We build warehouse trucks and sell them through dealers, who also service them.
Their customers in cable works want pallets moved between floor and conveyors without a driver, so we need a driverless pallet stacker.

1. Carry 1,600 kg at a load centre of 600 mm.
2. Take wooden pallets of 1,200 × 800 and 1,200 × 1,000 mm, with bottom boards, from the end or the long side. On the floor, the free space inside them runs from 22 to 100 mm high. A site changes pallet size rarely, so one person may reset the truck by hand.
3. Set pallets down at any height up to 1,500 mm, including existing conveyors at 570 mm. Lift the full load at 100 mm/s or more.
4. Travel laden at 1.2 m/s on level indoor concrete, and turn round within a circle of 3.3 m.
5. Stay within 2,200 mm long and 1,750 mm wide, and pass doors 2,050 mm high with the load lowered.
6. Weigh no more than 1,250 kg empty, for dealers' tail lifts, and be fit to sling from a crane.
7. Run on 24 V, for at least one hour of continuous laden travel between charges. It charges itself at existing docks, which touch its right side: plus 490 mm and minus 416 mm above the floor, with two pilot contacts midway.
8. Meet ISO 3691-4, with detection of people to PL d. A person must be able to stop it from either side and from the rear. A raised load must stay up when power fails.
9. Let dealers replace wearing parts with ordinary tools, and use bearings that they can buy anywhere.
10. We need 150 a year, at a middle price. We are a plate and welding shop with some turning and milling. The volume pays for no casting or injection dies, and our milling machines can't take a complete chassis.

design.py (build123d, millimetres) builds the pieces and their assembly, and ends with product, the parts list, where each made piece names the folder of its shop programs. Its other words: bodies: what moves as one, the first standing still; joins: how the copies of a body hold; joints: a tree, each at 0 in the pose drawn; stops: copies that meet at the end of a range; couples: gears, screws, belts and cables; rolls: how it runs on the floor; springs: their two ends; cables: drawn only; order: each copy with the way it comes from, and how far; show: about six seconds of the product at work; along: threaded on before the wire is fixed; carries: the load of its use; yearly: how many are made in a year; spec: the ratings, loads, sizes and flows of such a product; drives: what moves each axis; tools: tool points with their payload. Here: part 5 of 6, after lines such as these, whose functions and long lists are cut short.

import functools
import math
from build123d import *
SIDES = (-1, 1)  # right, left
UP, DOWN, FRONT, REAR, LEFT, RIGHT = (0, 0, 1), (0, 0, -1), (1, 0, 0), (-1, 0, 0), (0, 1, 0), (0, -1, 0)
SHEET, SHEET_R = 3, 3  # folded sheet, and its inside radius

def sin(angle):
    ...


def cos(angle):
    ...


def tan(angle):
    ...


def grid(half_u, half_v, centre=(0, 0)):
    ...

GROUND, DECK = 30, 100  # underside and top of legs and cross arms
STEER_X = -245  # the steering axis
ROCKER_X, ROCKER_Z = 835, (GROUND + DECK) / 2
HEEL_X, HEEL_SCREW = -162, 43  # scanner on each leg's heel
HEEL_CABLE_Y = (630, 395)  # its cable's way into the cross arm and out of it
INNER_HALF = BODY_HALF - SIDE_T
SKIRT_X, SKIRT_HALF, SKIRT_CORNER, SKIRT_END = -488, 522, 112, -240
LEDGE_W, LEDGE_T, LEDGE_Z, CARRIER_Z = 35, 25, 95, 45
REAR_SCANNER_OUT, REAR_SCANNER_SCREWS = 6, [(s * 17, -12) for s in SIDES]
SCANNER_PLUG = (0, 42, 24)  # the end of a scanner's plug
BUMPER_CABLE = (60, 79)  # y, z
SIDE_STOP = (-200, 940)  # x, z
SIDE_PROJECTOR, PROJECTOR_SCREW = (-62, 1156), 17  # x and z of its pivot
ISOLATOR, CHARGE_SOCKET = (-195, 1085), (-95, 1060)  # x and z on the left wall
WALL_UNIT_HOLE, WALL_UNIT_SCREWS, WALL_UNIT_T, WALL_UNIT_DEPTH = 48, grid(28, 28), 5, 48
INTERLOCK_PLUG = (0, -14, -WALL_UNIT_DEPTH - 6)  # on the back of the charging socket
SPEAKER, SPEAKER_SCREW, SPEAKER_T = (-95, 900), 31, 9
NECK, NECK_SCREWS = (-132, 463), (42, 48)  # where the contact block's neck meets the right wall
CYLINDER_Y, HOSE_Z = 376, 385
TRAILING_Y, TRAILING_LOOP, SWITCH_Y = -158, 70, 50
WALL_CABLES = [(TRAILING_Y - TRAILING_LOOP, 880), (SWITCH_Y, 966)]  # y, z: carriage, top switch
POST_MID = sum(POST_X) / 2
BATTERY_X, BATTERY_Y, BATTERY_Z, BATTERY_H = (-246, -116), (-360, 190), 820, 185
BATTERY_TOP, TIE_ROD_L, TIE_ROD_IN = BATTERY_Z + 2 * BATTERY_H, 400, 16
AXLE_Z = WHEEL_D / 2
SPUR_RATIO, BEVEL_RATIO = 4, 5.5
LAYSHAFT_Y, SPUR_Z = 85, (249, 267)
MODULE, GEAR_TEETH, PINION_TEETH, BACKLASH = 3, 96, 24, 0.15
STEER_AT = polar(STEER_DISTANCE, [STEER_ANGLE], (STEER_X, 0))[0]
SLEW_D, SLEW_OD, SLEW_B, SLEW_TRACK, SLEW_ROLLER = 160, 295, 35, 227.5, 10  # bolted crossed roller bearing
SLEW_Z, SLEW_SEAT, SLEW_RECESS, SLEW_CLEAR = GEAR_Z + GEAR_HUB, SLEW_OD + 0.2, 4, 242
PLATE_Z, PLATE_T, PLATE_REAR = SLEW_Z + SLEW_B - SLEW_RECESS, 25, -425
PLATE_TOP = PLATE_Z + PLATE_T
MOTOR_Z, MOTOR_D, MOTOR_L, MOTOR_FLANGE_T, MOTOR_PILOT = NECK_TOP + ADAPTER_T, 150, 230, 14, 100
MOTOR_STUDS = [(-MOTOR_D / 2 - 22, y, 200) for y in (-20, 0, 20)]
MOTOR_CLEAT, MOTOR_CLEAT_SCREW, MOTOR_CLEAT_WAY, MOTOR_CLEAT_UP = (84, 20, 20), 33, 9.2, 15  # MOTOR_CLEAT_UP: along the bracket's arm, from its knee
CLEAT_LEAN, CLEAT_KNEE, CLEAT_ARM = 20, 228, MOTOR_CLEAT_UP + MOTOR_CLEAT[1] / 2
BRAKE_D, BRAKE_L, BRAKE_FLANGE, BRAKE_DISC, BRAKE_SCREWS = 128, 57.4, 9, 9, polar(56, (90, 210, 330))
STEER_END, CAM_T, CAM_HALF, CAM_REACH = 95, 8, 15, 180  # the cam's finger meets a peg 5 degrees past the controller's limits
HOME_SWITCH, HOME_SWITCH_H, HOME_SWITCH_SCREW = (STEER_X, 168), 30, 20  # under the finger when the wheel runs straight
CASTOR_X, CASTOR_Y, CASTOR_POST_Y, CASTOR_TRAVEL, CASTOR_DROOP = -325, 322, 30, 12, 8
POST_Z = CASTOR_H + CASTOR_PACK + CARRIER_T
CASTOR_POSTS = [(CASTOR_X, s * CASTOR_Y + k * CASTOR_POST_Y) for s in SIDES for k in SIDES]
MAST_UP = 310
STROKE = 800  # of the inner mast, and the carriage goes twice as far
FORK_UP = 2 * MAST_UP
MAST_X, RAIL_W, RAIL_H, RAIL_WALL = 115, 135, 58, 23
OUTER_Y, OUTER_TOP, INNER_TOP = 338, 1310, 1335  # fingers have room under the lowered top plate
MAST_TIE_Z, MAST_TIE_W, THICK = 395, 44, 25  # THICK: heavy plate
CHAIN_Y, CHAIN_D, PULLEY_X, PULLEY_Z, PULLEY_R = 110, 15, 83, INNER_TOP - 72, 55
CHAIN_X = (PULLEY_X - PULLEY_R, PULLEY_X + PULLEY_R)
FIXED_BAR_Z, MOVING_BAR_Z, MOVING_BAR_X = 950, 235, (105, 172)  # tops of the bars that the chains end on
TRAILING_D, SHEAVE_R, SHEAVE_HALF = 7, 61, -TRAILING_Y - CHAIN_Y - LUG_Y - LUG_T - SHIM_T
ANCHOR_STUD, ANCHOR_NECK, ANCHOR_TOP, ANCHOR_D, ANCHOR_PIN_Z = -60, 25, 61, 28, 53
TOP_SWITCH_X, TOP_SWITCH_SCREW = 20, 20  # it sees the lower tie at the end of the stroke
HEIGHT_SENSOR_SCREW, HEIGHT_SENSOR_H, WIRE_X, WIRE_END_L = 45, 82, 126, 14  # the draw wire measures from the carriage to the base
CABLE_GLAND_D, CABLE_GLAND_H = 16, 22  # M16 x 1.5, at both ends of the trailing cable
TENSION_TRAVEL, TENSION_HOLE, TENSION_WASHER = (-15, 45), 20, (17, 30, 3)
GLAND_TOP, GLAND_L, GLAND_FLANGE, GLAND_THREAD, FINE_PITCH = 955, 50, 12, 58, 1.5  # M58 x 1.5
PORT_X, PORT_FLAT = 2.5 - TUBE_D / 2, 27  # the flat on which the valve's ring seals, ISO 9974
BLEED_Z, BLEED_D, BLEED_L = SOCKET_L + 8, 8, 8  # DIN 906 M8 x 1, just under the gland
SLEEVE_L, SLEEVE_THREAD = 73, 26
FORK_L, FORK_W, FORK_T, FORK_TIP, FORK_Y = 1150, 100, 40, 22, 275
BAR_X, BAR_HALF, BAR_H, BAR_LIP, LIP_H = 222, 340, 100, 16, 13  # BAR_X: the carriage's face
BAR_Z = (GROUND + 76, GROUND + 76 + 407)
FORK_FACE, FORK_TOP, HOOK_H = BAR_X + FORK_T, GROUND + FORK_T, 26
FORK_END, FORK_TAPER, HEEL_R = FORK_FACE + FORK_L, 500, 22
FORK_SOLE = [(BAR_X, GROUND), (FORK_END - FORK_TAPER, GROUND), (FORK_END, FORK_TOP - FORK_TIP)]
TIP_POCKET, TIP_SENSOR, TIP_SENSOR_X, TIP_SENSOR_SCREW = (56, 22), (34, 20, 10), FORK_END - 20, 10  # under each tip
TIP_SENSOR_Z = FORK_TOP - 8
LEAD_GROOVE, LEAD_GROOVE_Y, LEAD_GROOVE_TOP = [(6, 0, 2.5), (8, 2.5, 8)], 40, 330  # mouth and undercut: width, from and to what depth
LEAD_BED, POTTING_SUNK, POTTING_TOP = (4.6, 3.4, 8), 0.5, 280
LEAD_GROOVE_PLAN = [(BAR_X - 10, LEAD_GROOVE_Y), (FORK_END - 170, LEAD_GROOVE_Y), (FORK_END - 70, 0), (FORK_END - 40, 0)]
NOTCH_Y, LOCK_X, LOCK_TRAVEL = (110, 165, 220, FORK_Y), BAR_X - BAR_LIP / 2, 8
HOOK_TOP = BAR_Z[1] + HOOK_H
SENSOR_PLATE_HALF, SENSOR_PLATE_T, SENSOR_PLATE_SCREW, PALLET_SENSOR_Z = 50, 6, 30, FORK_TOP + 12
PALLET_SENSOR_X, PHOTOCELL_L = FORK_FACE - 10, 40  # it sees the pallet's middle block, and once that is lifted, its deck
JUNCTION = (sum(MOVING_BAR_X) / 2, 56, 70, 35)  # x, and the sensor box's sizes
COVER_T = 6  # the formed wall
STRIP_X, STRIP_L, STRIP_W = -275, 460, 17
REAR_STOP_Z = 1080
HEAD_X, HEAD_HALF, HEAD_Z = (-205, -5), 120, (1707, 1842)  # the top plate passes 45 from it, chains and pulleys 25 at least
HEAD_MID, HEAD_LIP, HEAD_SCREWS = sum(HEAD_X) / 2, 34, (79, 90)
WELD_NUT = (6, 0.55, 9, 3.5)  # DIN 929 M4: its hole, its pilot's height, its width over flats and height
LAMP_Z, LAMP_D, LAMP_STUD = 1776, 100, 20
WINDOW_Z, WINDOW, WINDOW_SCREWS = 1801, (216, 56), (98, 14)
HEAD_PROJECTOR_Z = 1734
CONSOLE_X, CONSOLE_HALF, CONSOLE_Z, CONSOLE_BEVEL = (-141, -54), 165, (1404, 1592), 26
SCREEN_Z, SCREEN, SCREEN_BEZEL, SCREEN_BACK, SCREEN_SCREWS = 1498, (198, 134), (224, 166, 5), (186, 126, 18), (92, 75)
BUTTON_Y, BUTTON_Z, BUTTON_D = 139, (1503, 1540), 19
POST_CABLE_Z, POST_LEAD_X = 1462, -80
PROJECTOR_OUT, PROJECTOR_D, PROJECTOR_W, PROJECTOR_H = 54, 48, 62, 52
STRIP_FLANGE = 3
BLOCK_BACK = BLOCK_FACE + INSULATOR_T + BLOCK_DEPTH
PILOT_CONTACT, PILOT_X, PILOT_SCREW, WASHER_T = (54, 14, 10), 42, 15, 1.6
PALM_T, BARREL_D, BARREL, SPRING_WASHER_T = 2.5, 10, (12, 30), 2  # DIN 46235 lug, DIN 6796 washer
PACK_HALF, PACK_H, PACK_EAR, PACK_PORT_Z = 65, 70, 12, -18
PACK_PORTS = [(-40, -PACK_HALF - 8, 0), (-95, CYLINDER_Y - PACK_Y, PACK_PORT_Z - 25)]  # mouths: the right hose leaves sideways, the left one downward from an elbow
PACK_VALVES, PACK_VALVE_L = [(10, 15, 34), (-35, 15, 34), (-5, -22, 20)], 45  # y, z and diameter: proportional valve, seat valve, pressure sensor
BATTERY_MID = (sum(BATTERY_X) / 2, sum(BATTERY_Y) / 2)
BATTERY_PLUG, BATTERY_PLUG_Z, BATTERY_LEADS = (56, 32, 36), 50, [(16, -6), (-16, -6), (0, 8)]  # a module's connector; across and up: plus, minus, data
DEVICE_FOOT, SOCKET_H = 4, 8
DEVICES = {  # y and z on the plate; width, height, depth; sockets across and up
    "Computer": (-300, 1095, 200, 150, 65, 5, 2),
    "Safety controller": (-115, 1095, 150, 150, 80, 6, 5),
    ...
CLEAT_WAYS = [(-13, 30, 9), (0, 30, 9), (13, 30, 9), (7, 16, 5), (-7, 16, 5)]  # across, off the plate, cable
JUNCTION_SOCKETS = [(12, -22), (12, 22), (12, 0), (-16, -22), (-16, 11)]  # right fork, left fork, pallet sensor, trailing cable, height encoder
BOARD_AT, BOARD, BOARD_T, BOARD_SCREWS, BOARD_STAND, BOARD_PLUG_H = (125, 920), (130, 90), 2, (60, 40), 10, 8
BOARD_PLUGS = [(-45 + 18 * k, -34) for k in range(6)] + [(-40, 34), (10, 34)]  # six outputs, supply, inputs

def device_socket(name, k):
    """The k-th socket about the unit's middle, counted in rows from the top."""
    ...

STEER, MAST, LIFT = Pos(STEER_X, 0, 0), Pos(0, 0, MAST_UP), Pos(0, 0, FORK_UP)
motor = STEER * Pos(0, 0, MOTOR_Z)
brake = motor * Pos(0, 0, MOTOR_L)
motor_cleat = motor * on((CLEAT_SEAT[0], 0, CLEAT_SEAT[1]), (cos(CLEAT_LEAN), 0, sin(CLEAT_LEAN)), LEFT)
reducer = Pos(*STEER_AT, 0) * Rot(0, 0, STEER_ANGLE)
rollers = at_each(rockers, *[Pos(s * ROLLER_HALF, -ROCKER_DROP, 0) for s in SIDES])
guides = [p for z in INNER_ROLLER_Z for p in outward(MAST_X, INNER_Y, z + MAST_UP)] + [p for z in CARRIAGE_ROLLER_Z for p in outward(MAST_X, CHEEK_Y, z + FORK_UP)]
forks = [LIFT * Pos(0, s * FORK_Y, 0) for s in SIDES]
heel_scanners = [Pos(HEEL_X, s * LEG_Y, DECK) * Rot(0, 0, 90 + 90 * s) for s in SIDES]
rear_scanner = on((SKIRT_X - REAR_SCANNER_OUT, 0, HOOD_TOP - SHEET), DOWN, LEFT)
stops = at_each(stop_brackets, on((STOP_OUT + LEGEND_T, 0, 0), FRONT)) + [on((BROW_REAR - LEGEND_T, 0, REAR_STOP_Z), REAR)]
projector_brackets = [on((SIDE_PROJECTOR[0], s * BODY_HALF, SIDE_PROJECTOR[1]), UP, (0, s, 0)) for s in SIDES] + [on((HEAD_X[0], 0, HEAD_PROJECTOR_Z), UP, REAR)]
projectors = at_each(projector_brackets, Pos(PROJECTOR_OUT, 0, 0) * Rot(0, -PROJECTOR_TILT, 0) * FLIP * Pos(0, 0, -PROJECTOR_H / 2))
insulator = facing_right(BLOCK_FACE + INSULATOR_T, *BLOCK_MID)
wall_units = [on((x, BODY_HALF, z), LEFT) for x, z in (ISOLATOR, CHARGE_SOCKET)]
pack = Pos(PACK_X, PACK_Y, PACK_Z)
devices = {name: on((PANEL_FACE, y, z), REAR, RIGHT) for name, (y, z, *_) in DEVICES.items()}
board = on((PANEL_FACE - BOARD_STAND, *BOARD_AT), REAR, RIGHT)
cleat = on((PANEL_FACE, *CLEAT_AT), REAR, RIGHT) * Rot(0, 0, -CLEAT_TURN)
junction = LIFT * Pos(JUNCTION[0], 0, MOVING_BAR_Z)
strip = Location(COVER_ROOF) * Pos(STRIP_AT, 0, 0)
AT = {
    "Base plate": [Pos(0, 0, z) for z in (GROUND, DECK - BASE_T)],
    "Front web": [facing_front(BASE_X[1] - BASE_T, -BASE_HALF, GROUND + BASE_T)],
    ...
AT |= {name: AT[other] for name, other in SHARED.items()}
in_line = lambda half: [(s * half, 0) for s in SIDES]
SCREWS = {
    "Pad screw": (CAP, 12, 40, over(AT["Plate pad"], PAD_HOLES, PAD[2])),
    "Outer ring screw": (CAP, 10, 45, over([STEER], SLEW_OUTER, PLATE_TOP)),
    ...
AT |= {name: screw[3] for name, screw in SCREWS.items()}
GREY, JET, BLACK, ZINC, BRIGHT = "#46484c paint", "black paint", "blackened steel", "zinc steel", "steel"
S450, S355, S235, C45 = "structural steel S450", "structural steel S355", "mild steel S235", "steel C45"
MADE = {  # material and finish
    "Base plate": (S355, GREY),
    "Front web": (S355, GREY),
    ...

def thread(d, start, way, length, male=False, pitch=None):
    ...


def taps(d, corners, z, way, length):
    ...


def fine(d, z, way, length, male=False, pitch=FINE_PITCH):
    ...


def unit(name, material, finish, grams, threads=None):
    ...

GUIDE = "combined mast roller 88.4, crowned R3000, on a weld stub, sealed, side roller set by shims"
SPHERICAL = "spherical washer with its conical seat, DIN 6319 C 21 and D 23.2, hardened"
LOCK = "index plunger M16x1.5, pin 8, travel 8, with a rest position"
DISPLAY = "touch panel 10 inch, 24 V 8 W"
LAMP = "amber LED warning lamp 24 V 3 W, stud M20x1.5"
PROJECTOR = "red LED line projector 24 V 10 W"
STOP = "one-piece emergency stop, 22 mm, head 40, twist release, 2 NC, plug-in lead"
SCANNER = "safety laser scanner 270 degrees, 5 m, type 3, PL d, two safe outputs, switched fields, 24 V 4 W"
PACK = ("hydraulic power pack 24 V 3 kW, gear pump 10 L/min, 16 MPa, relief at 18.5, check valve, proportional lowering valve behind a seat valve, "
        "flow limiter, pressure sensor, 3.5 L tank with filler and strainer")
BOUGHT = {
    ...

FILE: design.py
    "Castor bush": unit("flanged sintered bush 25 x 32 x 25, flange 39 x 3.5", "sintered bronze", "bronze", 62),
    "Post washer": unit("large washer DIN 440 M12", "steel", ZINC, 43),
    "Foot washer": unit("large washer DIN 440 M12", "steel", ZINC, 43),
    "Rod washer": unit("large washer DIN 440 M12", "steel", ZINC, 43),
    "End cushion": unit("rubber washer 21 x 44 x 3", "rubber NBR", "black rubber", 4),
    "Ball washer": unit(SPHERICAL, "case-hardening steel 16MnCr5", BLACK, 23),
    "Cone washer": unit(SPHERICAL, "case-hardening steel 16MnCr5", BLACK, 26),
    "Rod seal": unit("U-cup rod seal 40 x 50 x 7, polyurethane, 400 bar", "polyurethane rubber", "blue", 4) | {"flexible": True},  # folded to go into its groove
    "Wiper": unit("rod wiper 40 x 50 x 6, NBR, press-in", "rubber NBR", "black rubber", 8),
    "Gland O-ring": {"bought": "ORING 46x2.5", "material": "rubber NBR"},
    "Burst valve": unit("hose-burst valve M16x1.5 with profile ring and hose union, 350 bar", "steel", ZINC, 110, fine(16, 0, DOWN, 13, True)),
    "Bleed plug": unit("taper plug DIN 906 M8x1, sealant-coated", "steel", ZINC, 3, fine(BLEED_D, 0, DOWN, BLEED_L, True, 1)),
    "Guide stub": unit(GUIDE, S355, BLACK, 630),
    "Guide roller": unit(GUIDE, "bearing steel 100Cr6", BRIGHT, 1040),
    "Pulley bearing inner": unit("ball bearing 6305-2RS 25 x 62 x 17", "bearing steel 100Cr6", BRIGHT, 75),
    "Pulley bearing outer": unit("ball bearing 6305-2RS 25 x 62 x 17", "bearing steel 100Cr6", BRIGHT, 155),
    "Pulley spacer": unit("spacer sleeve 25 x 35 x 10", "steel", BRIGHT, 36),
    "Pulley shim": unit("shim ring DIN 988 25 x 35 x 1", "steel", BRIGHT, 4),  # 0.5 to 1.5, picked to suit the welded lugs
    "Anchor pin": unit("headed anchor pin for leaf chain LH10, 5.94 x 31, hardened, grooved", "alloy steel 42CrMo4", BLACK, 8),
    "Anchor clip": unit("retaining washer DIN 6799 5", "spring steel", BLACK, 0.4) | {"flexible": True},
    "Anchor nut": {"bought": "ISO4032 M16"},
    "Split pin": unit("opened split pin ISO1234 3.2 x 20, in 12 mm pin, zinc-plated steel", "mild steel", ZINC, 1.4),
    "Height sensor": unit("draw-wire encoder 2 m, absolute, CANopen, 24 V", "aluminium", "black paint", 450),
    "Wire end": unit("draw-wire end fitting M4", "stainless steel 303", BRIGHT, 6, [thread(4, (0, 0, 0), UP, 8, True)]),
    "Cable gland": unit("cable gland M16x1.5, long thread, grips 5 to 10", "brass C360", "nickel", 25, fine(CABLE_GLAND_D, 0, DOWN, 15, True)),
    "Tension washer": {"bought": "ISO7089 M16"},
    "Top switch": unit("inductive proximity switch, block, 8 mm, 24 V", "PBT-GF30", "#e07a1e plastic", 60),
    "Junction box": unit("sensor distribution box, 4 ports, 24 V", "PBT-GF30", "black plastic", 150),
    "Fork": unit("forged fork ISO 2328 2A, 40 x 100 x 1150, with pocket and undercut lead groove for a tip sensor", "alloy steel 42CrMo4", "#2a2b2e paint", 47000,
                 [thread(16, (LOCK_X, 0, HOOK_TOP), DOWN, HOOK_H, pitch=FINE_PITCH)] + taps(3, [(TIP_SENSOR_X + s * TIP_SENSOR_SCREW, 0) for s in SIDES], TIP_SENSOR_Z, UP, FORK_TOP - TIP_SENSOR_Z)),
    "Lead potting": unit("two-part polyurethane potting resin, 80 Shore D", "polyurethane resin", "black plastic", 60),
    "Lock body": unit(LOCK, ZINC, ZINC, 35, fine(16, -1, DOWN, HOOK_H - 1.5, True)),
    "Lock pin": unit(LOCK, "steel", "black", 35),
    "Photocell": unit("diffuse photoelectric sensor M12x1, 24 V", "brass C360", "nickel", 25, fine(12, 0, DOWN, PHOTOCELL_L, True, 1)),
    "Tip sensor": unit("flat diffuse photoelectric sensor, 24 V, with a part-coiled lead", "PBT-GF30", "black plastic", 15),
    "Light strip": unit("red LED light bar 24 V 6 W, sealed, plug-in lead", "PC", "#ff2a14 plastic", 120),
    "Console spacer": unit("spacer sleeve M4, 8 x 35", "aluminium", "aluminium", 3),
    "Screen case": unit(DISPLAY, "aluminium", "black paint", 950),
    "Screen glass": unit(DISPLAY, "glass", "#4a78e8 plastic", 130),
    "Push button": unit("lit push button 19 mm, oblong head, 1 NO, 24 V", "PC", "red plastic", 18, fine(BUTTON_D, 0, DOWN, 16, True, 1)),
    "Key switch": unit("key switch 19 mm, 2 positions, 24 V 5 A", "stainless steel 304", BRIGHT, 35, fine(BUTTON_D, 0, DOWN, 16, True, 1)),
    "Button nut": unit("panel nut M19x1", "brass C360", "nickel", 5, fine(BUTTON_D, 0, UP, 4, pitch=1)),
    "Navigation scanner": unit("solid-state navigation lidar, Ethernet, 24 V 12 W", "aluminium", "black paint", 750, taps(4, grid(*WINDOW_SCREWS), 0, DOWN, 12)),
    "Lamp base": unit(LAMP, "PC", "black plastic", 90, fine(LAMP_STUD, 0, DOWN, 16, True)),
    "Lamp lens": unit(LAMP, "PC", "#ffb400 plastic", 80),
    "Lamp nut": unit("lock nut M20x1.5", "PA6", "black plastic", 3, fine(LAMP_STUD, 0, UP, 6)),
    "Antenna": unit("Wi-Fi puck antenna, stud M12x1", "ASA", "black plastic", 30, fine(12, 0, DOWN, 14, True, 1)),
    "Panel nut": unit("panel nut M12x1", "brass C360", "nickel", 4, fine(12, 0, UP, 4, pitch=1)),
    "Projector": unit(PROJECTOR, "aluminium", "black paint", 280, [thread(6, (0, s * PROJECTOR_W / 2, PROJECTOR_H / 2), (0, -s, 0), 12) for s in SIDES]),
    "Projector lens": unit(PROJECTOR, "PC", "#ff1420 plastic", 30),
    "Stop body": unit(STOP, "PA6", "black plastic", 40, fine(22, -0.5, DOWN, 17.5, True)),
    "Stop head": unit(STOP, "PA6", "red plastic", 14),
    "Stop disc": unit("emergency stop legend disc 70, yellow", "ABS", "yellow plastic", 4),
    "Stop nut": unit("fixing ring M22x1.5", "PA6", "black plastic", 2, fine(22, 0, UP, 6)),
    "Heel scanner": unit(f"{SCANNER}, on its foot", "aluminium", "#1c1d20 plastic", 450),
    "Rear scanner": unit(f"{SCANNER}, tapped base", "aluminium", "#1c1d20 plastic", 420, taps(4, REAR_SCANNER_SCREWS, 0, UP, 10)),
    "Speaker": unit("voice alarm 24 V 10 W, 78 square", "ABS", "black plastic", 220, taps(4, grid(SPEAKER_SCREW, SPEAKER_SCREW), 0, UP, SPEAKER_T)),
    "Battery": unit("lithium iron phosphate battery module 24 V 100 Ah for parallel use, with protection, fuse, thermistors, CAN and a 175 A connector", "steel", "#23262a paint", 29000),
    "Tie rod": {"bought": f"ROD M8x{TIE_ROD_L}"},
    "Battery nut": {"bought": "ISO7040 M8"},
    "Isolator": unit("battery isolating switch 48 V 400 A, lockable, panel mount", "PA6-GF30", "red plastic", 330),
    "Charge socket": unit("charging socket 24 V 125 A with cap and two interlock contacts that the plug opens, panel mount", "PA6-GF30", "black plastic", 220),
    "Pump block": unit(PACK, "aluminium", "aluminium", 5500),
    "Pump motor": unit(PACK, "steel", "black paint", 13500),
    "Tank": unit(PACK, "HDPE", "white plastic", 3000),
    "Computer": unit("fanless vehicle computer 24 V 40 W, CAN, Ethernet, Wi-Fi, digital inputs and outputs", "aluminium", "#2c3e55 paint", 1900),
    "Safety controller": unit("two-channel safety controller 24 V 8 W with relay outputs and speed and position monitoring", "PC", "yellow plastic", 700),
    "Network switch": unit("PoE Ethernet switch, 5 ports, 24 V 30 W", "aluminium", "#30343a paint", 400),
    "Main fuse": unit("fuse 300 A 48 V in its holder", "PA6-GF30", "black plastic", 250),
    "Branch fuses": unit("four-way fuse holder 32 V with fuses of 125, 15, 40 and 5 A", "PA6-GF30", "black plastic", 200),
    "Main contactor": unit("main contactor 24 V 400 A with mirror contact", "PA6-GF30", "black plastic", 1100),
    "Charge contactor": unit("charge contactor 24 V 125 A", "PA6-GF30", "black plastic", 700),
    "Traction drive": unit("AC motor controller 24 V 250 A, CANopen, brake output, safe torque off, key input with precharge", "aluminium", "#30343a paint", 1900),
    "Steering drive": unit("servo drive 24 V 50 A, CANopen, safe torque off, key input with precharge", "aluminium", "#30343a paint", 650),
    "DC converter": unit("isolated DC converter 24 V to 24 V, 300 W, remote on input", "aluminium", "aluminium", 750),
    "Pump contactor": unit("pump contactor 24 V 200 A", "PA6-GF30", "black plastic", 800),
    "Pump controller": unit("DC pump controller 24 V 250 A, CANopen, current-controlled valve output, analogue input, key input with precharge", "aluminium", "#30343a paint", 1100),
    "Minus bar": unit("insulated busbar 400 A, 7 studs", "PA6-GF30", "black plastic", 450),
    "Board spacer": unit("spacer sleeve M3, 6 x 10", "PA6", "white plastic", 1),
    "Bushing": unit("cable bushing for a 22 hole, bore 17", "rubber EPDM", "black rubber", 2),
    "Small bushing": unit("cable bushing for a 14 hole, bore 11", "rubber EPDM", "black rubber", 1),
    "Hose bushing": unit("cable bushing for a 32 hole, bore 26", "rubber EPDM", "black rubber", 3),
    "Cover sleeve": unit("flanged compression limiter M6, 7 long", "steel", BLACK, 4),
    "Contact washer": {"bought": "ISO7089 M6"},
    "Cable lug": unit("crimp lug DIN 46235, 25 mm2, M8", "copper", "tin", 14),
    "Lug washer": unit("conical spring washer DIN 6796 8", "spring steel", BLACK, 3),
    "Weld nut": unit("hexagon weld nut M4 for a 6 hole, unplated", S235, GREY, 1, [thread(4, (0, 0, WELD_NUT[1]), DOWN, WELD_NUT[1] + WELD_NUT[3])]),
    "Lock nut": {"bought": "ISO7040 M5"},
    "Way trim": unit("edge trim, cut to length", "rubber EPDM", "black rubber", 10),
    "Neck bushing": unit("cable bushing for a 56 hole, bore 50", "rubber EPDM", "black rubber", 6),
    "Cable cleat": unit("strain-relief block for three 9 and two 5 cables, with rubber inserts", "PA6-GF30", "black plastic", 45),
    "Steered cable cleat": unit("strain-relief block for three 9 cables, with rubber inserts and two M5 brass inserts", "PA6-GF30", "black plastic", 45,
                                taps(5, in_line(MOTOR_CLEAT_SCREW), MOTOR_CLEAT[2] / 2, UP, MOTOR_CLEAT[2] / 2)),
}
PIECES = {name: {"folder": name.lower().replace(" ", "_"), "material": material, "finish": finish} for name, (material, finish) in MADE.items()}
PIECES["Gland"]["threads"] = fine(GLAND_THREAD, 18.2, UP, GLAND_L - GLAND_FLANGE - 22.2, True)
PIECES["Cylinder head"]["threads"] = fine(GLAND_THREAD, SLEEVE_L, DOWN, SLEEVE_THREAD - 4)
PIECES["Chain anchor"]["threads"] = [thread(16, (0, 0, ANCHOR_STUD), UP, ANCHOR_NECK - 5 - ANCHOR_STUD, True)]
PIECES |= BOUGHT | {name: {"bought": f"{standard} M{d}x{length}"} for name, (standard, d, length, _) in SCREWS.items()}


# ---------------------------------------------------------------- bodies, joins and joints
def each(*names):
    return [f"{name}-{k + 1}" for name in names for k in range(len(AT[name]))]


def nth(name, *numbers):
    return [f"{name}-{k}" for k in numbers]


def share(part, parts, *names):
    """The copies of these pieces that belong to one of several like sub-assemblies, counted from 0."""
    return [copy for name in names for copy in each(name)[part * len(AT[name]) // parts:(part + 1) * len(AT[name]) // parts]]


def welds(first, *others):
    return [[first, other, "weld"] for other in others]


def where(name, k=0):
    return list(AT[name][k].position)


def joint(name, kind, parent, at, axis, **more):
    return {"name": name, "type": kind, "on": parent, "moves": name, "at": list(at), "axis": list(axis), **more}


HANDS = ("right", "left")
BODIES = {
    "frame": [],
    "steering": each("Slewing ring inner", "Steering gear", "Inner ring screw", "Gearbox housing", "Gearbox screw", "Output bearing", "Output seal", "Motor adapter", "Adapter screw",
                     "Motor housing", "Motor stator", "Motor bearing", "Motor screw", "Steering cam", "Cam screw", "Brake body", "Brake screw", "Encoder body",
                     "Cleat bracket", "Cleat bracket screw with thread lock", "Steered cable cleat", "Steered cleat screw"),
    "drive wheel": each("Output shaft", "Wheel centre", "Drive tyre", "Wheel bolt"),
    "layshaft": each("Layshaft"),
    "rotor": each("Input pinion", "Motor rotor", "Brake disc", "Encoder hub", "Encoder screw") + nth("Key", 2, 3),
    "pinion": each("Steering pinion", "Steering shaft", "Pinion washer", "Pinion screw") + nth("Key", 1),
    "mast": each("Inner rail", "Lower tie", "Top plate", "Pulley lug", "Cable keeper", "Long pulley pin", "Pulley pin", "Pulley bearing inner", "Pulley spacer", "Pulley shim",
                 "Pulley pin screw", "Rod", "Rod stop", "Rod stop screw", "Rod washer", "Rod screw") + share(1, 2, "Ball washer", "Cone washer", "End cushion") + nth("Guide stub", 1, 2, 3, 4) + each("Circlip"),
    "carriage": each("Cheek", "Moving bar", "Upper fork bar", "Lower fork bar", "Side bar", "Side bar screw", "Sensor plate", "Sensor plate screw", "Junction box", "Junction screw", "Height sensor", "Photocell")
    + share(1, 2, "Guide stub", "Chain anchor", "Anchor pin", "Anchor clip", "Split pin", "Cable gland") + nth("Anchor nut", 3, 4, 7, 8, 11, 12) + nth("Panel nut", 2, 3) + nth("Mast sensor screw", 1, 2),
    "sheave": each("Cable sheave"),
    "tensioner": each("Tension sleeve", "Tension washer") + nth("Cable gland", 1),
}
JOINTS = [
    joint("steering", "hinge", "frame", (STEER_X, 0, SLEW_Z + SLEW_B / 2), UP, range=[-STEER_END, STEER_END]),
    joint("drive wheel", "hinge", "steering", (STEER_X, 0, AXLE_Z), LEFT),
    joint("layshaft", "hinge", "steering", (STEER_X, LAYSHAFT_Y, SPUR_Z[0]), UP),
    joint("rotor", "hinge", "steering", (STEER_X, 0, MOTOR_Z), UP),
    joint("pinion", "hinge", "frame", (*STEER_AT, PLATE_Z), UP),
    joint("mast", "slide", "frame", (MAST_X, 0, OUTER_TOP), UP, range=[-MAST_UP, STROKE - MAST_UP]),
    joint("carriage", "slide", "mast", (MAST_X, 0, MOVING_BAR_Z + FORK_UP), UP, range=[-MAST_UP, STROKE - MAST_UP]),
    joint("sheave", "hinge", "mast", where("Cable sheave"), LEFT),
    joint("tensioner", "slide", "frame", where("Tension sleeve"), UP, range=list(TENSION_TRAVEL), holds_by="load"),  # the cable holds it against its spring
]
STOPS = [{"joint": "mast", "at": -MAST_UP, "between": ["Inner rail-1", "Base plate-2"]}, {"joint": "mast", "at": STROKE - MAST_UP, "between": ["Rod stop-1", "Gland-1"]}]
STOPS += [{"joint": "steering", "at": s * STEER_END, "between": ["Steering cam-1", peg]} for s, peg in zip(SIDES, each("Stop peg"))]
STOPS += [{"joint": "tensioner", "at": at, "between": [copy, "Fixed bar-1"]} for at, copy in zip(TENSION_TRAVEL, each("Tension washer", "Tension sleeve"))]
COUPLES = [
    {"follows": "layshaft", "drive": "drive wheel", "ratio": BEVEL_RATIO, "between": ["Layshaft-1", "Output shaft-1"], "unit": True},
    {"follows": "rotor", "drive": "layshaft", "ratio": -SPUR_RATIO, "between": ["Input pinion-1", "Layshaft-1"], "unit": True},
    {"follows": "pinion", "drive": "steering", "ratio": -GEAR_TEETH / PINION_TEETH, "between": ["Steering pinion-1", "Steering gear-1"]},
    {"follows": "carriage", "drive": "mast", "ratio": 1, "cable": True},  # by the two leaf chains
]
WHEELS = [["drive wheel", "Drive tyre-1"]]
SPRINGS = [{"copy": "Tension spring-1", "from": ["tensioner", where("Tension spring")], "to": ["frame", [CHAIN_X[0], TRAILING_Y, FIXED_BAR_Z - THICK]]}]

# MIG welds: fillets, but full-penetration welds in the grooves of the nose plates and the cylinder feet. The toes at the legs' roots and noses are ground.
# The side walls' welds run on both faces along the deck and down the base's rear face without a stop, and end at the underside.
# Screws go in with medium threadlocker, those inside the cylinders with strong.
JOINS = (
    welds("Base plate-1", *each("Front web", "Rear web", "Cross web", "Leg")) + welds("Base plate-2", *each("Front web", "Rear web", "Cross web", "Leg", "Front wall", "Right wall", "Left wall", "Outer rail"))
    + welds("Front wall-1", *each("Right wall", "Left wall", "Roof", "Battery gusset", "Mast tie", "Sling lug", "Fixed bar"), "Plate pad-3")
    + welds("Right wall-1", "Base plate-1", "Rear web-1", "Roof-1", "Plate pad-1", "Skirt end-1", "Skirt deck-1", *share(0, 2, "Panel tab"))
    + welds("Left wall-1", "Base plate-1", "Rear web-2", "Roof-1", "Plate pad-2", "Skirt end-2", "Skirt deck-1", *share(1, 2, "Panel tab"))
    + welds("Skirt-1", *each("Skirt end", "Skirt deck", "Ledge", "Bumper carrier", "Scanner hood"))
    + welds("Post-1", *each("Post foot", "Console hood", "Console floor", "Console back", "Head tray")) + welds("Console hood-1", *each("Console floor", "Console back"))
    + welds("Neck-1", "Neck flange-1", "Contact case-1") + welds("Contact case-1", *each("Contact end"))
    + welds("Top plate-1", *each("Inner rail", "Pulley lug", "Cable keeper")) + welds("Lower tie-1", *each("Inner rail"))
    + [["Light strip-1", "Cover-1", "glue"], ["Screen glass-1", "Screen case-1", "glue"], ["Bumper-1", "Bumper rail-1", "snap"]]
    + [[clip, pin, "snap"] for clip, pin in zip(each("Circlip"), each("Long pulley pin", "Pulley pin"))]
    + [[clip, pin, "snap"] for clip, pin in zip(each("Anchor clip"), each("Anchor pin"))]
    + [[sleeve, "Drive plate-1", "press"] for sleeve in each("Castor sleeve")] + [[bush, f"Castor sleeve-{k // 2 + 1}", "press"] for k, bush in enumerate(each("Castor bush"))]
    + welds("Head tray-1", *each("Weld nut"))  # by projection welding
    # rubber bushings and trims grip their holes by a lip
    + [[trim, plate, "press"] for trim, plate in zip(each("Way trim", "Neck bushing"), each("Roof", "Head tray", "Right wall", "Contact case"))]
    + [[bushing, plate, "press"] for bushing, plate in zip(each("Bushing"), ["Base plate-2"] * 4 + ["Drive plate-1"] * 2 + ["Front wall-1"] * len(WALL_CABLES) + ["Right wall-1", "Left wall-1", "Post-1"])]
    + [[bushing, plate, "press"] for bushing, plate in zip(each("Small bushing"), each("Projector bracket") + nth("Post", 1, 1) + ["Skirt-1"])]
    + [[bushing, "Front wall-1", "press"] for bushing in each("Hose bushing")]
)
for k, (s, hand) in enumerate(zip(SIDES, HANDS)):
    n, mine = k + 1, functools.partial(share, k, 2)
    JOINS += welds(f"Cross web-{n}", "Front web-1", f"Rear web-{n}") + welds(f"Leg-{n}", *mine("Leg cap", "Nose plate")) + welds(f"Leg nose-{n}", f"Nose plate-{n}")
    JOINS += welds(f"Outer rail-{n}", "Fixed bar-1", *mine("Mast tie", "Sling lug", "Cylinder seat", "Cylinder guide"))
    JOINS += welds(f"Cylinder tube-{n}", *mine("Cylinder foot", "Cylinder head")) + [[f"Wiper-{n}", f"Gland-{n}", "press"], [f"Rod seal-{n}", f"Gland-{n}", "press"]]
    JOINS += welds(f"Inner rail-{n}", *nth("Guide stub", n, n + 2)) + welds(f"Cheek-{n}", *nth("Guide stub", n + 4, n + 6), *each("Moving bar", "Upper fork bar", "Lower fork bar"))
    JOINS += [[shaft, rocker, "press"] for shaft in mine("Roller axle", "Rocker hub") for rocker in mine("Rocker")] + [[bush, f"Rocker hub-{n}", "press"] for bush in mine("Pivot bush")]
    JOINS += [[f"Spring pin-{n}", holder, "press"] for holder in mine("Leg nose", "Rocker pin")]
    JOINS += [[f"Lead potting-{n}", f"Fork-{n}", "glue"]]
    JOINS += [[ring, f"Chain pulley-{n}", "press"] for ring in mine("Pulley bearing outer")] + [[post, f"Castor carrier-{n}", "press"] for post in mine("Castor post")]
    BODIES |= {
        f"{hand} rocker": mine("Rocker", "Rocker hub", "Pivot bush", "Grease nipple", "Roller axle", "Roller bearing inner", "Roller shim"),
        f"{hand} castor": mine("Castor carrier", "Castor shim", "Castor post", "Post washer", "Rebound screw", "Castor plate", "Castor screw"),
        f"{hand} swivel": mine("Castor fork"),
        f"{hand} castor wheel": mine("Castor wheel"),
        f"{hand} pulley": mine("Chain pulley", "Pulley bearing outer"),
        f"{hand} fork": mine("Fork", "Lead potting", "Lock body", "Tip sensor", "Tip sensor screw"),
        f"{hand} lock": mine("Lock pin"),
    }
    spread = [SENSOR_PLATE_HALF + FORK_W / 2 - FORK_Y, BAR_HALF - FORK_W / 2 - FORK_Y]
    JOINTS += [
        joint(f"{hand} rocker", "hinge", "frame", where("Rocker pin", k), LEFT, holds_by="load"),  # free on its greased bushes; the floor holds it within about 10 degrees
        joint(f"{hand} castor", "slide", "frame", (CASTOR_X, s * CASTOR_Y, PLATE_Z), UP, range=[-CASTOR_DROOP, CASTOR_TRAVEL], holds_by="load"),  # the floor holds it against its springs; it sinks only into a hollow
        joint(f"{hand} swivel", "hinge", f"{hand} castor", where("Castor fork", k), UP),
        joint(f"{hand} castor wheel", "hinge", f"{hand} swivel", where("Castor wheel", k), LEFT),
        joint(f"{hand} pulley", "hinge", "mast", where("Chain pulley", k), LEFT),
        joint(f"{hand} fork", "slide", "carriage", (LOCK_X, s * FORK_Y, BAR_Z[1] + FORK_UP), (0, s, 0), range=spread, after={f"{hand} lock": LOCK_TRAVEL}, holds_by=[f"Lock pin-{n}", "Upper fork bar-1"]),
        joint(f"{hand} lock", "slide", f"{hand} fork", where("Lock pin", k), UP, range=[0, LOCK_TRAVEL]),
    ]
    STOPS += [
        {"joint": f"{hand} castor", "at": -CASTOR_DROOP, "between": [mine("Post washer")[0], mine("Castor bush")[1]]},
        {"joint": f"{hand} castor", "at": CASTOR_TRAVEL, "between": [mine("Castor post")[0], mine("Castor bush")[0]]},
        {"joint": f"{hand} fork", "at": spread[0], "between": [f"Fork-{n}", "Sensor plate-1"]},
        {"joint": f"{hand} fork", "at": spread[1], "between": [f"Fork-{n}", f"Side bar-{n}"]},
    ]
    WHEELS += [[f"{hand} castor wheel", f"Castor wheel-{n}"]]
    SPRINGS += [{"copy": copy, "from": [f"{hand} castor", [x, y, POST_Z]], "to": ["frame", [x, y, PLATE_Z]]} for copy, (x, y) in zip(mine("Castor spring"), CASTOR_POSTS[2 * k:])]
for k in range(len(rollers)):
    name = f"load roller {k + 1}"
    BODIES[name] = share(k, 4, "Load roller", "Roller bearing outer")
    JOINS += [[ring, f"Load roller-{k + 1}", "press"] for ring in share(k, 4, "Roller bearing outer")] + [[ring, f"Roller axle-{k + 1}", "press"] for ring in share(k, 4, "Roller bearing inner")]
    JOINTS += [joint(name, "hinge", f"{HANDS[k // 2]} rocker", where("Load roller", k), LEFT)]
    WHEELS += [[name, f"Load roller-{k + 1}"]]
for k in range(len(guides)):
    name = f"guide roller {k + 1}"
    BODIES[name] = nth("Guide roller", k + 1)
    JOINTS += [joint(name, "hinge", "mast" if k < 4 else "carriage", where("Guide roller", k), LEFT)]


# ---------------------------------------------------------------- chains, hoses and wiring
def cable(d, finish, *way):
    """Straight runs between corners. A body's name says what carries the corners after it, and a number the radius of their bends, which is four diameters otherwise."""
    body, radius, corners, radii = "frame", 4 * d, [], []
    for item in way:
        if isinstance(item, str):
            body = item
        elif isinstance(item, int):
            radius = item
        else:
            corners.append((body, Vector(item)))
            radii.append(radius)
    runs = [b - a for (_, a), (_, b) in zip(corners, corners[1:])]
    turns = [0, *(tan(a.get_angle(b) / 2) for a, b in zip(runs, runs[1:])), 0]
    fits = [run.length / (a + b or 1) * 0.98 for run, a, b in zip(runs, turns, turns[1:])]
    point = lambda body, at, run: [body, [round(v, 2) for v in at], [round(v, 4) for v in run.normalized()]]
    through = [point(*corners[0], runs[0])]
    for k, (body, corner) in enumerate(corners[1:-1], 1):
        back = turns[k] * min(radii[k], fits[k - 1], fits[k])
        through += [point(body, corner - runs[k - 1].normalized() * back, runs[k - 1]), point(body, corner + runs[k].normalized() * back, runs[k])]
    return {"d": d, "finish": finish, "through": through + [point(*corners[-1], runs[-1])]}


def over_pulley(y):
    """The half turn over a chain pulley or the cable sheave."""
    z = PULLEY_Z + MAST_UP
    return [["mast", [PULLEY_X - PULLEY_R * cos(a), y, z + PULLEY_R * sin(a)], [sin(a), 0, cos(a)]] for a in range(0, 181, 45)]


def reeved(standing, y, moving):
    return standing | {"through": standing["through"] + over_pulley(y) + moving["through"]}


def plug(name, k, layer):
    """Into the k-th socket of a unit on the electrical plate, from a layer of the loom behind it."""
    if name == "Output board":
        x, y, z = (board * Pos(*BOARD_PLUGS[k], BOARD_T + BOARD_PLUG_H)).position
    else:
        x, y, z = (devices[name] * Pos(*device_socket(name, k), DEVICES[name][4] + SOCKET_H)).position
    return [(layer, y, z), (x, y, z)]


def link(d, finish, first, i, second, j, layer, *by):
    return cable(d, finish, *plug(first, i, layer)[::-1], *[(layer, y, z) for y, z in by], *plug(second, j, layer))


def over_plate(x, y, name, k, layer, z=1208):
    """From a point in front of the electrical plate, over its top edge, to a socket."""
    return [(x, y, z), (layer, y, z), *plug(name, k, layer)]


def past_battery(x, y, lane, name, k, layer):
    """Along the front wall to one of the lanes left of the battery, so that nothing lies over it."""
    return [(x, y, LOOM_Z), *over_plate(x, BATTERY_Y[1] + 44 + 8 * lane, name, k, layer, LOOM_Z)]


def down_post(x, y, z, *onward):
    return [(x, y, z), *past_battery(x, y, *onward)]


def console_lead(finish, s, z, way, y, lane, name, k):
    """From a button or key switch, by its own way through the bushing in the post's side, and down the post."""
    x, low = POST_LEAD_X + way[0], POST_CABLE_Z + way[1]
    return cable(THIN, finish, (CONSOLE_X[0] - SHEET + 34, s * BUTTON_Y, z), (x, s * BUTTON_Y, z), (x, s * BUTTON_Y, low), *down_post(x, s * y, low, lane, name, k, NEAR))


def under_plate(start, x, name, k, layer, z):
    """From the rear of the hydraulic pack, under the electrical plate, to a socket."""
    _, y, high = start
    return [start, (x, y, high), (x, y, z), (layer, y, z), *plug(name, k, layer)]


def riser(y, z, name, k, layer):
    """Up inside the cover's corner, clear of the drive unit, and across to a socket."""
    return [(layer, y, z), (layer, y, 950), *plug(name, k, layer)]


def through_cleat(way, name, k, layer):
    """Up through the cleat to a socket."""
    u, off, d = CLEAT_WAYS[way]
    below, above = (spot(cleat, u, along, off) for along in (-70, 80 - off))
    return ["frame", below, 4 * d, above, (layer, *above[1:]), *plug(name, k, layer)]


def motor_lead(k):
    """From a stud, through the steered cleat, and in a free loop up to the fixed one."""
    x, y, z = MOTOR_STUDS[::-1][k]
    held, beyond = (spot(motor_cleat, y, along, MOTOR_CLEAT[2] / 2) for along in (0, MOTOR_CLEAT[1]))
    stud = spot(motor, x, y, z)
    knee = (*stud[:2], held[2] - (stud[0] - held[0]) / tan(CLEAT_LEAN))
    return cable(POWER, ORANGE, "steering", stud, knee, FLEX_R, beyond, *[shifted(corner, y=y) for corner in LOOP], *through_cleat(k, TRACTION, 9 + k, FAR - POWER))


def past_loop(x, y, z, lane, k):
    """Up from the skirt inside the cover's rear, and round the motor leads' loop to the safety controller."""
    return cable(CONTROL, LEAD, (x, y, z), (RISER_X + 4, y, z), (RISER_X, y, MOTOR_Z), (RISER_X, lane, MOTOR_Z + y - lane), (RISER_X, lane, 950), *plug(SAFETY, k, FAR))


def fork_lead(k):
    """From a tip sensor, along the fork's groove, and by its coiled end to the junction box."""
    sunk, out = sum(LEAD_BED[1:]) / 2, BAR_X - 14
    sole = lambda x: GROUND + sunk + max(0, x - FORK_SOLE[1][0]) * (FORK_T - FORK_TIP) / FORK_TAPER
    plan = [(TIP_SENSOR_X - TIP_SENSOR[0] / 2, 0), *LEAD_GROOVE_PLAN[2:0:-1], (FORK_SOLE[1][0], LEAD_GROOVE_Y), (BAR_X + sunk, LEAD_GROOVE_Y)]
    corners = [(x, y, sole(x)) for x, y in plan] + [(x, LEAD_GROOVE_Y, LEAD_GROOVE_TOP + z) for x, z in ((BAR_X + sunk, -30), (out, 0), (out, 40))]
    onward = junction_plug(k, corners[-1][2] - MOVING_BAR_Z - JUNCTION[3] - SOCKET_H)
    return cable(THIN, LEAD, f"{HANDS[k]} fork", round(HEEL_R - sunk), *[spot(forks[k], *at) for at in corners], "carriage", (out, *onward[0][1:]), *onward)


def junction_plug(k, rise):
    x, y, z = (junction * Pos(*JUNCTION_SOCKETS[k], JUNCTION[3] + SOCKET_H)).position
    return [(x, y, z + rise), (x, y, z)]


RED, BLUE, ORANGE, LEAD, DATA = "red rubber", "#1d2f6b rubber", "orange rubber", "black rubber", "#3f8f4a rubber"
HEAVY, POWER, CONTROL, SIGNAL, THIN = 12, 9, 6, 5, 4  # 50, 25 and 4 mm2; sheathed sensor cables
NEAR, MIDDLE, FAR = -376, -392, -410  # layers of the loom
RISER_X, GAP_X, LOOM_Z = -437, -40, 1232  # inside the cover's rear; behind the front wall; under the roof
HOSE_D, HOSE_R, FLEX_R = 15, 115, 72  # EN 853 2SN DN8; bends of the motor leads that follow the steering
LOOP = [(-418, 22, 730), (-418, 62, 805)]  # corners of the middle lead's service loop, with the wheel straight
OVER_LOOP = (110, 895)  # y and z at which the loom crosses over that loop, clear of its swing
SAFETY, TRACTION, STEERING, PUMP, OUTPUTS = "Safety controller", "Traction drive", "Steering drive", "Pump controller", "Output board"
spot = lambda place, *at: tuple((place * Pos(*at)).position)
shifted = lambda at, x=0, y=0, z=0: (at[0] + x, at[1] + y, at[2] + z)
pump_stud = lambda s: spot(pack, -77, s * 22, PACK_H / 2 + 190)
pack_port = lambda k: spot(pack, *PACK_PORTS[k])
pack_valve = lambda k: spot(pack, -PACK_HALF - PACK_VALVE_L, *PACK_VALVES[k][:2])
pilot_stud = lambda s: spot(insulator, s * PILOT_X + PILOT_SCREW, 0, -WASHER_T - 6)
lug_end = lambda k, out=0: spot(AT["Cable lug"][k], BARREL[1] + out, 0, BARREL_D / 2 + 0.5)
valve_mouth = lambda s: (MAST_X + PORT_X - 48, s * CYLINDER_Y, HOSE_Z)
battery_lead = lambda n, k, out=0: spot(AT["Battery"][n], BATTERY_MID[0] + BATTERY_LEADS[k][0], BATTERY_Y[1] + BATTERY_PLUG[1] + out, BATTERY_PLUG_Z + BATTERY_LEADS[k][1])

wall_stud = lambda k, s, out=0: spot(wall_units[k], s * 13, 0, -WALL_UNIT_DEPTH - out)
interlock_plug = lambda out: spot(wall_units[1], *shifted(INTERLOCK_PLUG, z=-out))
projector_lead = lambda k: [spot(projectors[k], -PROJECTOR_D / 2, 0, 6), spot(projector_brackets[k], 11, 0, 0)]
stop_lead = lambda k: spot(stops[k], 0, 0, -44)

# Rails: battery 24 V (20.4 to 29.2), 200 Ah from two modules in parallel, through their connectors, the isolator and a 300 A fuse.
# Switched 24 V behind the main contactor, 400 A, for 264 A at the rated load.
# Key line, 5 A: from its branch fuse up to the right key switch, and by a second lead back down to the converter's remote input and the three drives' key inputs.
# Only the key closes it. It keeps the drives precharged, so that no contactor closes on empty capacitors; with the key off, controls and drives are dead and the brake is on.
# Control 24 V from the converter, 12.5 A. Branch fuses: charging 125 A, converter 15 A, steering drive 40 A, key line 5 A.
# Traction motor (78 A, 215 A peak): traction drive, three fine-stranded, torsion-rated 25 mm2 leads. Its brake (1.25 A): traction drive, through two contacts of the safety controller.
# Steering motor (21 A, 50 A peak): steering drive, one hybrid cable. Wheel encoder, steering encoder and home switch: safety controller, which watches speed and
# angle, switches the scanners' fields by them, and hands the wheel's count on to the traction drive.
# Pump motor (165 A): pump controller behind the pump contactor, 50 mm2; it ramps the lift. The proportional valve (1 A, current-controlled) and the pressure sensor,
# which tells the load and a slack chain, are on the pump controller too. The seat valve in line with that valve, lamps, projectors, light strip and speaker: six fused
# outputs of the output board, which the computer switches.
# Three stop buttons, bumper, three safety scanners, top switch, console buttons, the left key switch (mode) and the carriage's sensors: safety controller. A stop goes two ways:
# safe torque off at both drives, with the supply of the brake and both valves cut; and the main and pump contactors drop, watched by the mirror contact.
# The traction drive first slows the truck at 0.9 m/s2, watched by the safety controller; the brake falls at standstill, or at once if that ramp or the power fails.
# Height encoder (through the trailing cable), battery, three drives: CAN to the computer. Lidar and screen: Ethernet, with power from the switch.
# Charging strips: charge contactor, closed once the pilot contacts meet. The charging socket needs no contactor, so it charges a flat truck.
# The socket's two interlock contacts are a stop input of the safety controller: while a plug is in, or their lead is broken, the truck can neither travel nor lift.
CABLES = [
    # leaf chains LH1044 (66.7 kN each), pinned in the anchors and drawn as cords, and the carriage's trailing cable
    *[reeved(cable(CHAIN_D, BLACK, (CHAIN_X[0], s * CHAIN_Y, FIXED_BAR_Z + ANCHOR_TOP), (CHAIN_X[0], s * CHAIN_Y, FIXED_BAR_Z + 2 * ANCHOR_TOP)), s * CHAIN_Y,
             cable(CHAIN_D, BLACK, "carriage", *[(CHAIN_X[1], s * CHAIN_Y, MOVING_BAR_Z + FORK_UP + z) for z in (2 * ANCHOR_TOP, ANCHOR_TOP)])) for s in SIDES],
    reeved(cable(TRAILING_D, LEAD, *over_plate(GAP_X, -400, SAFETY, 5, NEAR - 4, 1212)[::-1], (GAP_X, WALL_CABLES[0][0], 1100), (GAP_X, *WALL_CABLES[0]), (CHAIN_X[0], *WALL_CABLES[0]),
                 TRAILING_LOOP // 2, (CHAIN_X[0], WALL_CABLES[0][0], 730), "tensioner", *[(CHAIN_X[0], TRAILING_Y, z) for z in (730, 1060)]), TRAILING_Y,
           cable(TRAILING_D, LEAD, "carriage", (CHAIN_X[1], TRAILING_Y, FORK_UP + 440), (CHAIN_X[1], TRAILING_Y, FORK_UP + 160), *[(85, TRAILING_Y, FORK_UP + z) for z in (160, 345)], *junction_plug(3, 67))),
    cable(1.5, BRIGHT, (WIRE_X, 0, DECK + WIRE_END_L), "carriage", spot(AT["Height sensor"][0], 0, 0, HEIGHT_SENSOR_H)),
    # hoses
    cable(HOSE_D, LEAD, HOSE_R, pack_port(0), *[(pack_port(0)[0], -CYLINDER_Y, z) for z in (pack_port(0)[2], HOSE_Z)], valve_mouth(-1)),
    cable(HOSE_D, LEAD, HOSE_R, pack_port(1), (*pack_port(1)[:2], HOSE_Z), valve_mouth(1)),
    # battery and power
    cable(HEAVY, RED, battery_lead(0, 0), battery_lead(0, 0, 45), (*battery_lead(0, 0, 45)[:2], ISOLATOR[1] + 14), wall_stud(0, 1, 30), wall_stud(0, 1)),
    cable(HEAVY, RED, battery_lead(1, 0), battery_lead(1, 0, 60), wall_stud(0, 1, 40), wall_stud(0, 1)),
    cable(HEAVY, RED, wall_stud(0, -1), wall_stud(0, -1, 50), *over_plate(*wall_stud(0, -1, 50)[:2], "Main fuse", 0, NEAR)),
    *[cable(HEAVY, LEAD, battery_lead(n, 1), battery_lead(n, 1, out), *over_plate(*battery_lead(n, 1, out)[:2], "Minus bar", 5, FAR, 1216)) for n, out in enumerate((58, 42))],
    *[cable(SIGNAL, DATA, battery_lead(n, 2), battery_lead(n, 2, out), *over_plate(*battery_lead(n, 2, out)[:2], "Computer", 0, FAR, 1216)) for n, out in enumerate((28, 20))],
    link(HEAVY, RED, "Main fuse", 1, "Main contactor", 1, MIDDLE), link(POWER, RED, "Main fuse", 1, "Branch fuses", 0, FAR), link(POWER, RED, "Main fuse", 1, "Branch fuses", 1, NEAR),
    link(CONTROL, RED, "Main fuse", 1, "Branch fuses", 3, MIDDLE), link(POWER, RED, "Main contactor", 5, "Branch fuses", 2, NEAR),
    link(POWER, RED, "Branch fuses", 4, "Charge contactor", 5, FAR), link(CONTROL, RED, "Branch fuses", 5, "DC converter", 0, NEAR), link(CONTROL, RED, "Branch fuses", 6, STEERING, 0, NEAR),
    link(HEAVY, RED, "Main contactor", 2, "Pump contactor", 1, MIDDLE), link(HEAVY, RED, "Pump contactor", 0, PUMP, 0, NEAR - 4), link(HEAVY, RED, "Main contactor", 3, TRACTION, 0, FAR),
    link(HEAVY, LEAD, "Minus bar", 6, TRACTION, 1, MIDDLE), link(HEAVY, LEAD, "Minus bar", 0, PUMP, 2, FAR), link(CONTROL, LEAD, "Minus bar", 4, STEERING, 1, NEAR), link(CONTROL, LEAD, "Minus bar", 3, "DC converter", 1, NEAR),
    *[cable(HEAVY, finish, *under_plate(pump_stud(s), -222, PUMP, k, layer, 590)) for s, finish, k, layer in ((1, RED, 1, FAR), (-1, LEAD, 3, MIDDLE))],
    # charging
    *[cable(POWER, finish, lug_end(n), lug_end(n, 34), (NECK[0] - 4, BLOCK_BACK - 14, NECK[1] + s * 13), (NECK[0] - 4, -392, NECK[1] + s * 13), *riser(-392, NECK[1] + s * 13, name, k, layer))
      for n, s, finish, name, k, layer in ((1, 1, RED, "Charge contactor", 2, NEAR), (0, -1, LEAD, "Minus bar", 1, MIDDLE))],
    *[cable(THIN, LEAD, pilot_stud(s), shifted(pilot_stud(s), y=18), (NECK[0] + s * 10, BLOCK_BACK - 16, NECK[1]), (NECK[0] + s * 10, -404 + s * 3, NECK[1]), *riser(-404 + s * 3, NECK[1], "Computer", 6 + s, NEAR)) for s in SIDES],
    *[cable(POWER, finish, wall_stud(1, s), wall_stud(1, s, out), *over_plate(*wall_stud(1, s, out)[:2], name, k, MIDDLE)) for s, out, finish, name, k in ((1, 34, RED, "Branch fuses", 4), (-1, 70, LEAD, "Minus bar", 2))],
    cable(SIGNAL, LEAD, interlock_plug(0), interlock_plug(50), *over_plate(*interlock_plug(50)[:2], SAFETY, 28, FAR)),
    # drive unit; the motor leads' service loop, and the brake's and encoder's bellies inside it, stay slack at the steering's stops
    *[motor_lead(k) for k in range(len(MOTOR_STUDS))],
    cable(SIGNAL, LEAD, "steering", 8 * SIGNAL, *[spot(brake, -BRAKE_D / 2 - out, 0, 40) for out in (8, 34)], (-410, 25, 760), *through_cleat(3, SAFETY, 24, NEAR)),
    cable(SIGNAL, DATA, "steering", 8 * SIGNAL, *[spot(brake, x, 0, BRAKE_L + 18) for x in (-41, -75)], (-380, 40, 775), *through_cleat(4, SAFETY, 25, MIDDLE)),
    cable(POWER, ORANGE, (*STEER_AT, PLATE_TOP + 225), (*STEER_AT, PLATE_TOP + 260), (NEAR, -250, 710), (NEAR, -250, 800), *plug(STEERING, 4, NEAR)),
    cable(SIGNAL, DATA, *[spot(reducer, x, 0, PLATE_TOP + 200) for x in (37, 65)], *riser(-275, 700, SAFETY, 21, MIDDLE)),
    cable(THIN, LEAD, *[spot(AT["Home switch"][0], 0, y, HOME_SWITCH_H / 2) for y in (24, 62)], *riser(200, 470, SAFETY, 19, NEAR)),
    # key line, control supply and buses
    console_lead(RED, -1, BUTTON_Z[1] - 4, (2.5, -1.5), 30, 7, "Branch fuses", 7), console_lead(ORANGE, -1, BUTTON_Z[1] + 4, (0, 2.9), 36, 11, "DC converter", 5),
    link(THIN, RED, "DC converter", 5, PUMP, 5, MIDDLE), link(THIN, RED, PUMP, 5, STEERING, 5, MIDDLE, OVER_LOOP), link(THIN, RED, STEERING, 8, TRACTION, 5, NEAR),
    link(SIGNAL, BLUE, "DC converter", 3, "Computer", 8, MIDDLE), link(SIGNAL, BLUE, "DC converter", 7, SAFETY, 15, NEAR), link(SIGNAL, BLUE, "DC converter", 2, "Network switch", 4, NEAR),
    link(SIGNAL, BLUE, "DC converter", 4, OUTPUTS, 6, NEAR), link(SIGNAL, DATA, "Computer", 1, "Network switch", 1, FAR), link(SIGNAL, DATA, SAFETY, 7, "Network switch", 2, NEAR),
    link(SIGNAL, DATA, "Computer", 9, TRACTION, 3, NEAR), link(SIGNAL, DATA, TRACTION, 2, STEERING, 2, NEAR), link(SIGNAL, DATA, STEERING, 3, PUMP, 4, FAR, OVER_LOOP),
    link(SIGNAL, DATA, SAFETY, 4, "Computer", 3, MIDDLE), link(CONTROL, LEAD, "Computer", 6, OUTPUTS, 7, FAR),
    # the safety controller's outputs, and the valves
    link(THIN, LEAD, SAFETY, 16, TRACTION, 4, NEAR), link(THIN, LEAD, SAFETY, 20, STEERING, 6, NEAR), link(SIGNAL, LEAD, SAFETY, 27, TRACTION, 7, MIDDLE), link(SIGNAL, DATA, SAFETY, 26, TRACTION, 6, NEAR),
    link(THIN, LEAD, SAFETY, 8, "Main contactor", 4, NEAR), link(THIN, LEAD, SAFETY, 9, "Pump contactor", 4, NEAR), link(THIN, LEAD, SAFETY, 10, "Charge contactor", 4, NEAR),
    link(THIN, LEAD, SAFETY, 13, OUTPUTS, 7, MIDDLE), link(THIN, LEAD, SAFETY, 14, PUMP, 6, FAR),
    *[cable(SIGNAL, LEAD, *under_plate(pack_valve(n), -240, name, k, NEAR, 615)) for n, (name, k) in enumerate(((PUMP, 7), (OUTPUTS, 0), (PUMP, 8)))],
    # head and console
    *[cable(SIGNAL, LEAD, (HEAD_MID, s * (HEAD_HALF - 16), LAMP_Z), (HEAD_MID, s * 42, LAMP_Z), *down_post(POST_MID - 8, s * 42, HEAD_Z[0] + 25, 1 + s, OUTPUTS, 1, FAR)) for s in SIDES],
    cable(CONTROL, DATA, (HEAD_X[0] + SHEET + 66, -40, WINDOW_Z), *down_post(POST_MID + 8, -40, WINDOW_Z, 1, "Network switch", 0, MIDDLE)),
    cable(THIN, LEAD, (HEAD_MID, 0, HEAD_Z[1] - 14), (HEAD_MID, 0, WINDOW_Z), *down_post(POST_MID - 8, -14, HEAD_Z[0] + 40, 3, "Computer", 2, NEAR)),
    cable(SIGNAL, LEAD, *projector_lead(2), *down_post(POST_MID + 14, 0, HEAD_PROJECTOR_Z, 4, OUTPUTS, 2, MIDDLE)),
    cable(CONTROL, DATA, (CONSOLE_X[0] - SHEET + SCREEN_BACK[2] + 8, 0, POST_CABLE_Z), *down_post(POST_MID, 0, POST_CABLE_Z, 5, "Network switch", 3, NEAR)),
    *[console_lead(LEAD, s, BUTTON_Z[0], (-2.5, -1.5), 22, 7 + s, SAFETY, 2 - s) for s in SIDES], console_lead(LEAD, 1, BUTTON_Z[1], (2.5, -1.5), 30, 9, SAFETY, 2),
    # body and cover
    *[cable(SIGNAL, LEAD, *projector_lead(k), (SIDE_PROJECTOR[0], s * 402, SIDE_PROJECTOR[1]), *over_plate(SIDE_PROJECTOR[0], s * 402, OUTPUTS, 3, NEAR, 1202)) for k, s in enumerate(SIDES)],
    *[cable(SIGNAL, LEAD, stop_lead(k), (SIDE_STOP[0], s * 408, SIDE_STOP[1]), (-238, s * 408, SIDE_STOP[1] + 50), *over_plate(-238, s * 408, SAFETY, socket, NEAR, 1202)) for k, s, socket in ((0, -1, 11), (1, 1, 6))],
    cable(SIGNAL, LEAD, stop_lead(2), (FAR, 0, REAR_STOP_Z), *plug(SAFETY, 12, FAR)),
    cable(THIN, LEAD, spot(strip, 0, 200, -COVER_T - STRIP_FLANGE), *over_plate(STRIP_X + 5, 200, OUTPUTS, 4, NEAR)),
    cable(THIN, LEAD, (SPEAKER[0], 24 - INNER_HALF, SPEAKER[1] + 25), *over_plate(SPEAKER[0], 24 - INNER_HALF, OUTPUTS, 5, NEAR, 1196)),
    # scanners and bumper
    *[cable(CONTROL, LEAD, spot(place, *SCANNER_PLUG), (HEEL_X, s * HEEL_CABLE_Y[0], DECK + SCANNER_PLUG[2]), *[(HEEL_X, s * y, ROCKER_Z) for y in HEEL_CABLE_Y],
            *[(x, s * HEEL_CABLE_Y[1], 415) for x in (HEEL_X, -360)], *riser(s * 372, 520, SAFETY, socket, MIDDLE)) for s, place, socket in zip(SIDES, heel_scanners, (17, 18))],
    past_loop(*spot(rear_scanner, *SCANNER_PLUG), -180, 23), past_loop(SKIRT_X - LEDGE_W, *BUMPER_CABLE, -165, 22),
    # mast and carriage
    cable(SIGNAL, LEAD, (TOP_SWITCH_X - 12, *WALL_CABLES[1]), (GAP_X, *WALL_CABLES[1]), *past_battery(GAP_X, SWITCH_Y, 10, SAFETY, 0, MIDDLE)),
    fork_lead(0), fork_lead(1),
    cable(THIN, LEAD, "carriage", *[spot(LIFT, x, 0, z) for x, z in ((PALLET_SENSOR_X - PHOTOCELL_L, PALLET_SENSOR_Z), (191, PALLET_SENSOR_Z), (191, 328))], *junction_plug(2, 50)),
    cable(THIN, DATA, "carriage", *[spot(LIFT, x, JUNCTION_SOCKETS[4][1], z) for x, z in ((WIRE_X - 20, 175), (88, 175), (88, 328))], *junction_plug(4, 50)),
]


# ---------------------------------------------------------------- order of assembly
# Each weldment is finished and coated before parts go into it, the guide rollers off their stubs; anchor pins and clips go in with the chains
def put(copies, way=UP, travel=60):
    return [{"put": [copies] if isinstance(copies, str) else copies, "from": [round(v, 6) for v in way], "travel": travel}]


def one_by_one(copies, way=UP, travel=60):
    return [step for copy in copies for step in put(copy, way, travel)]
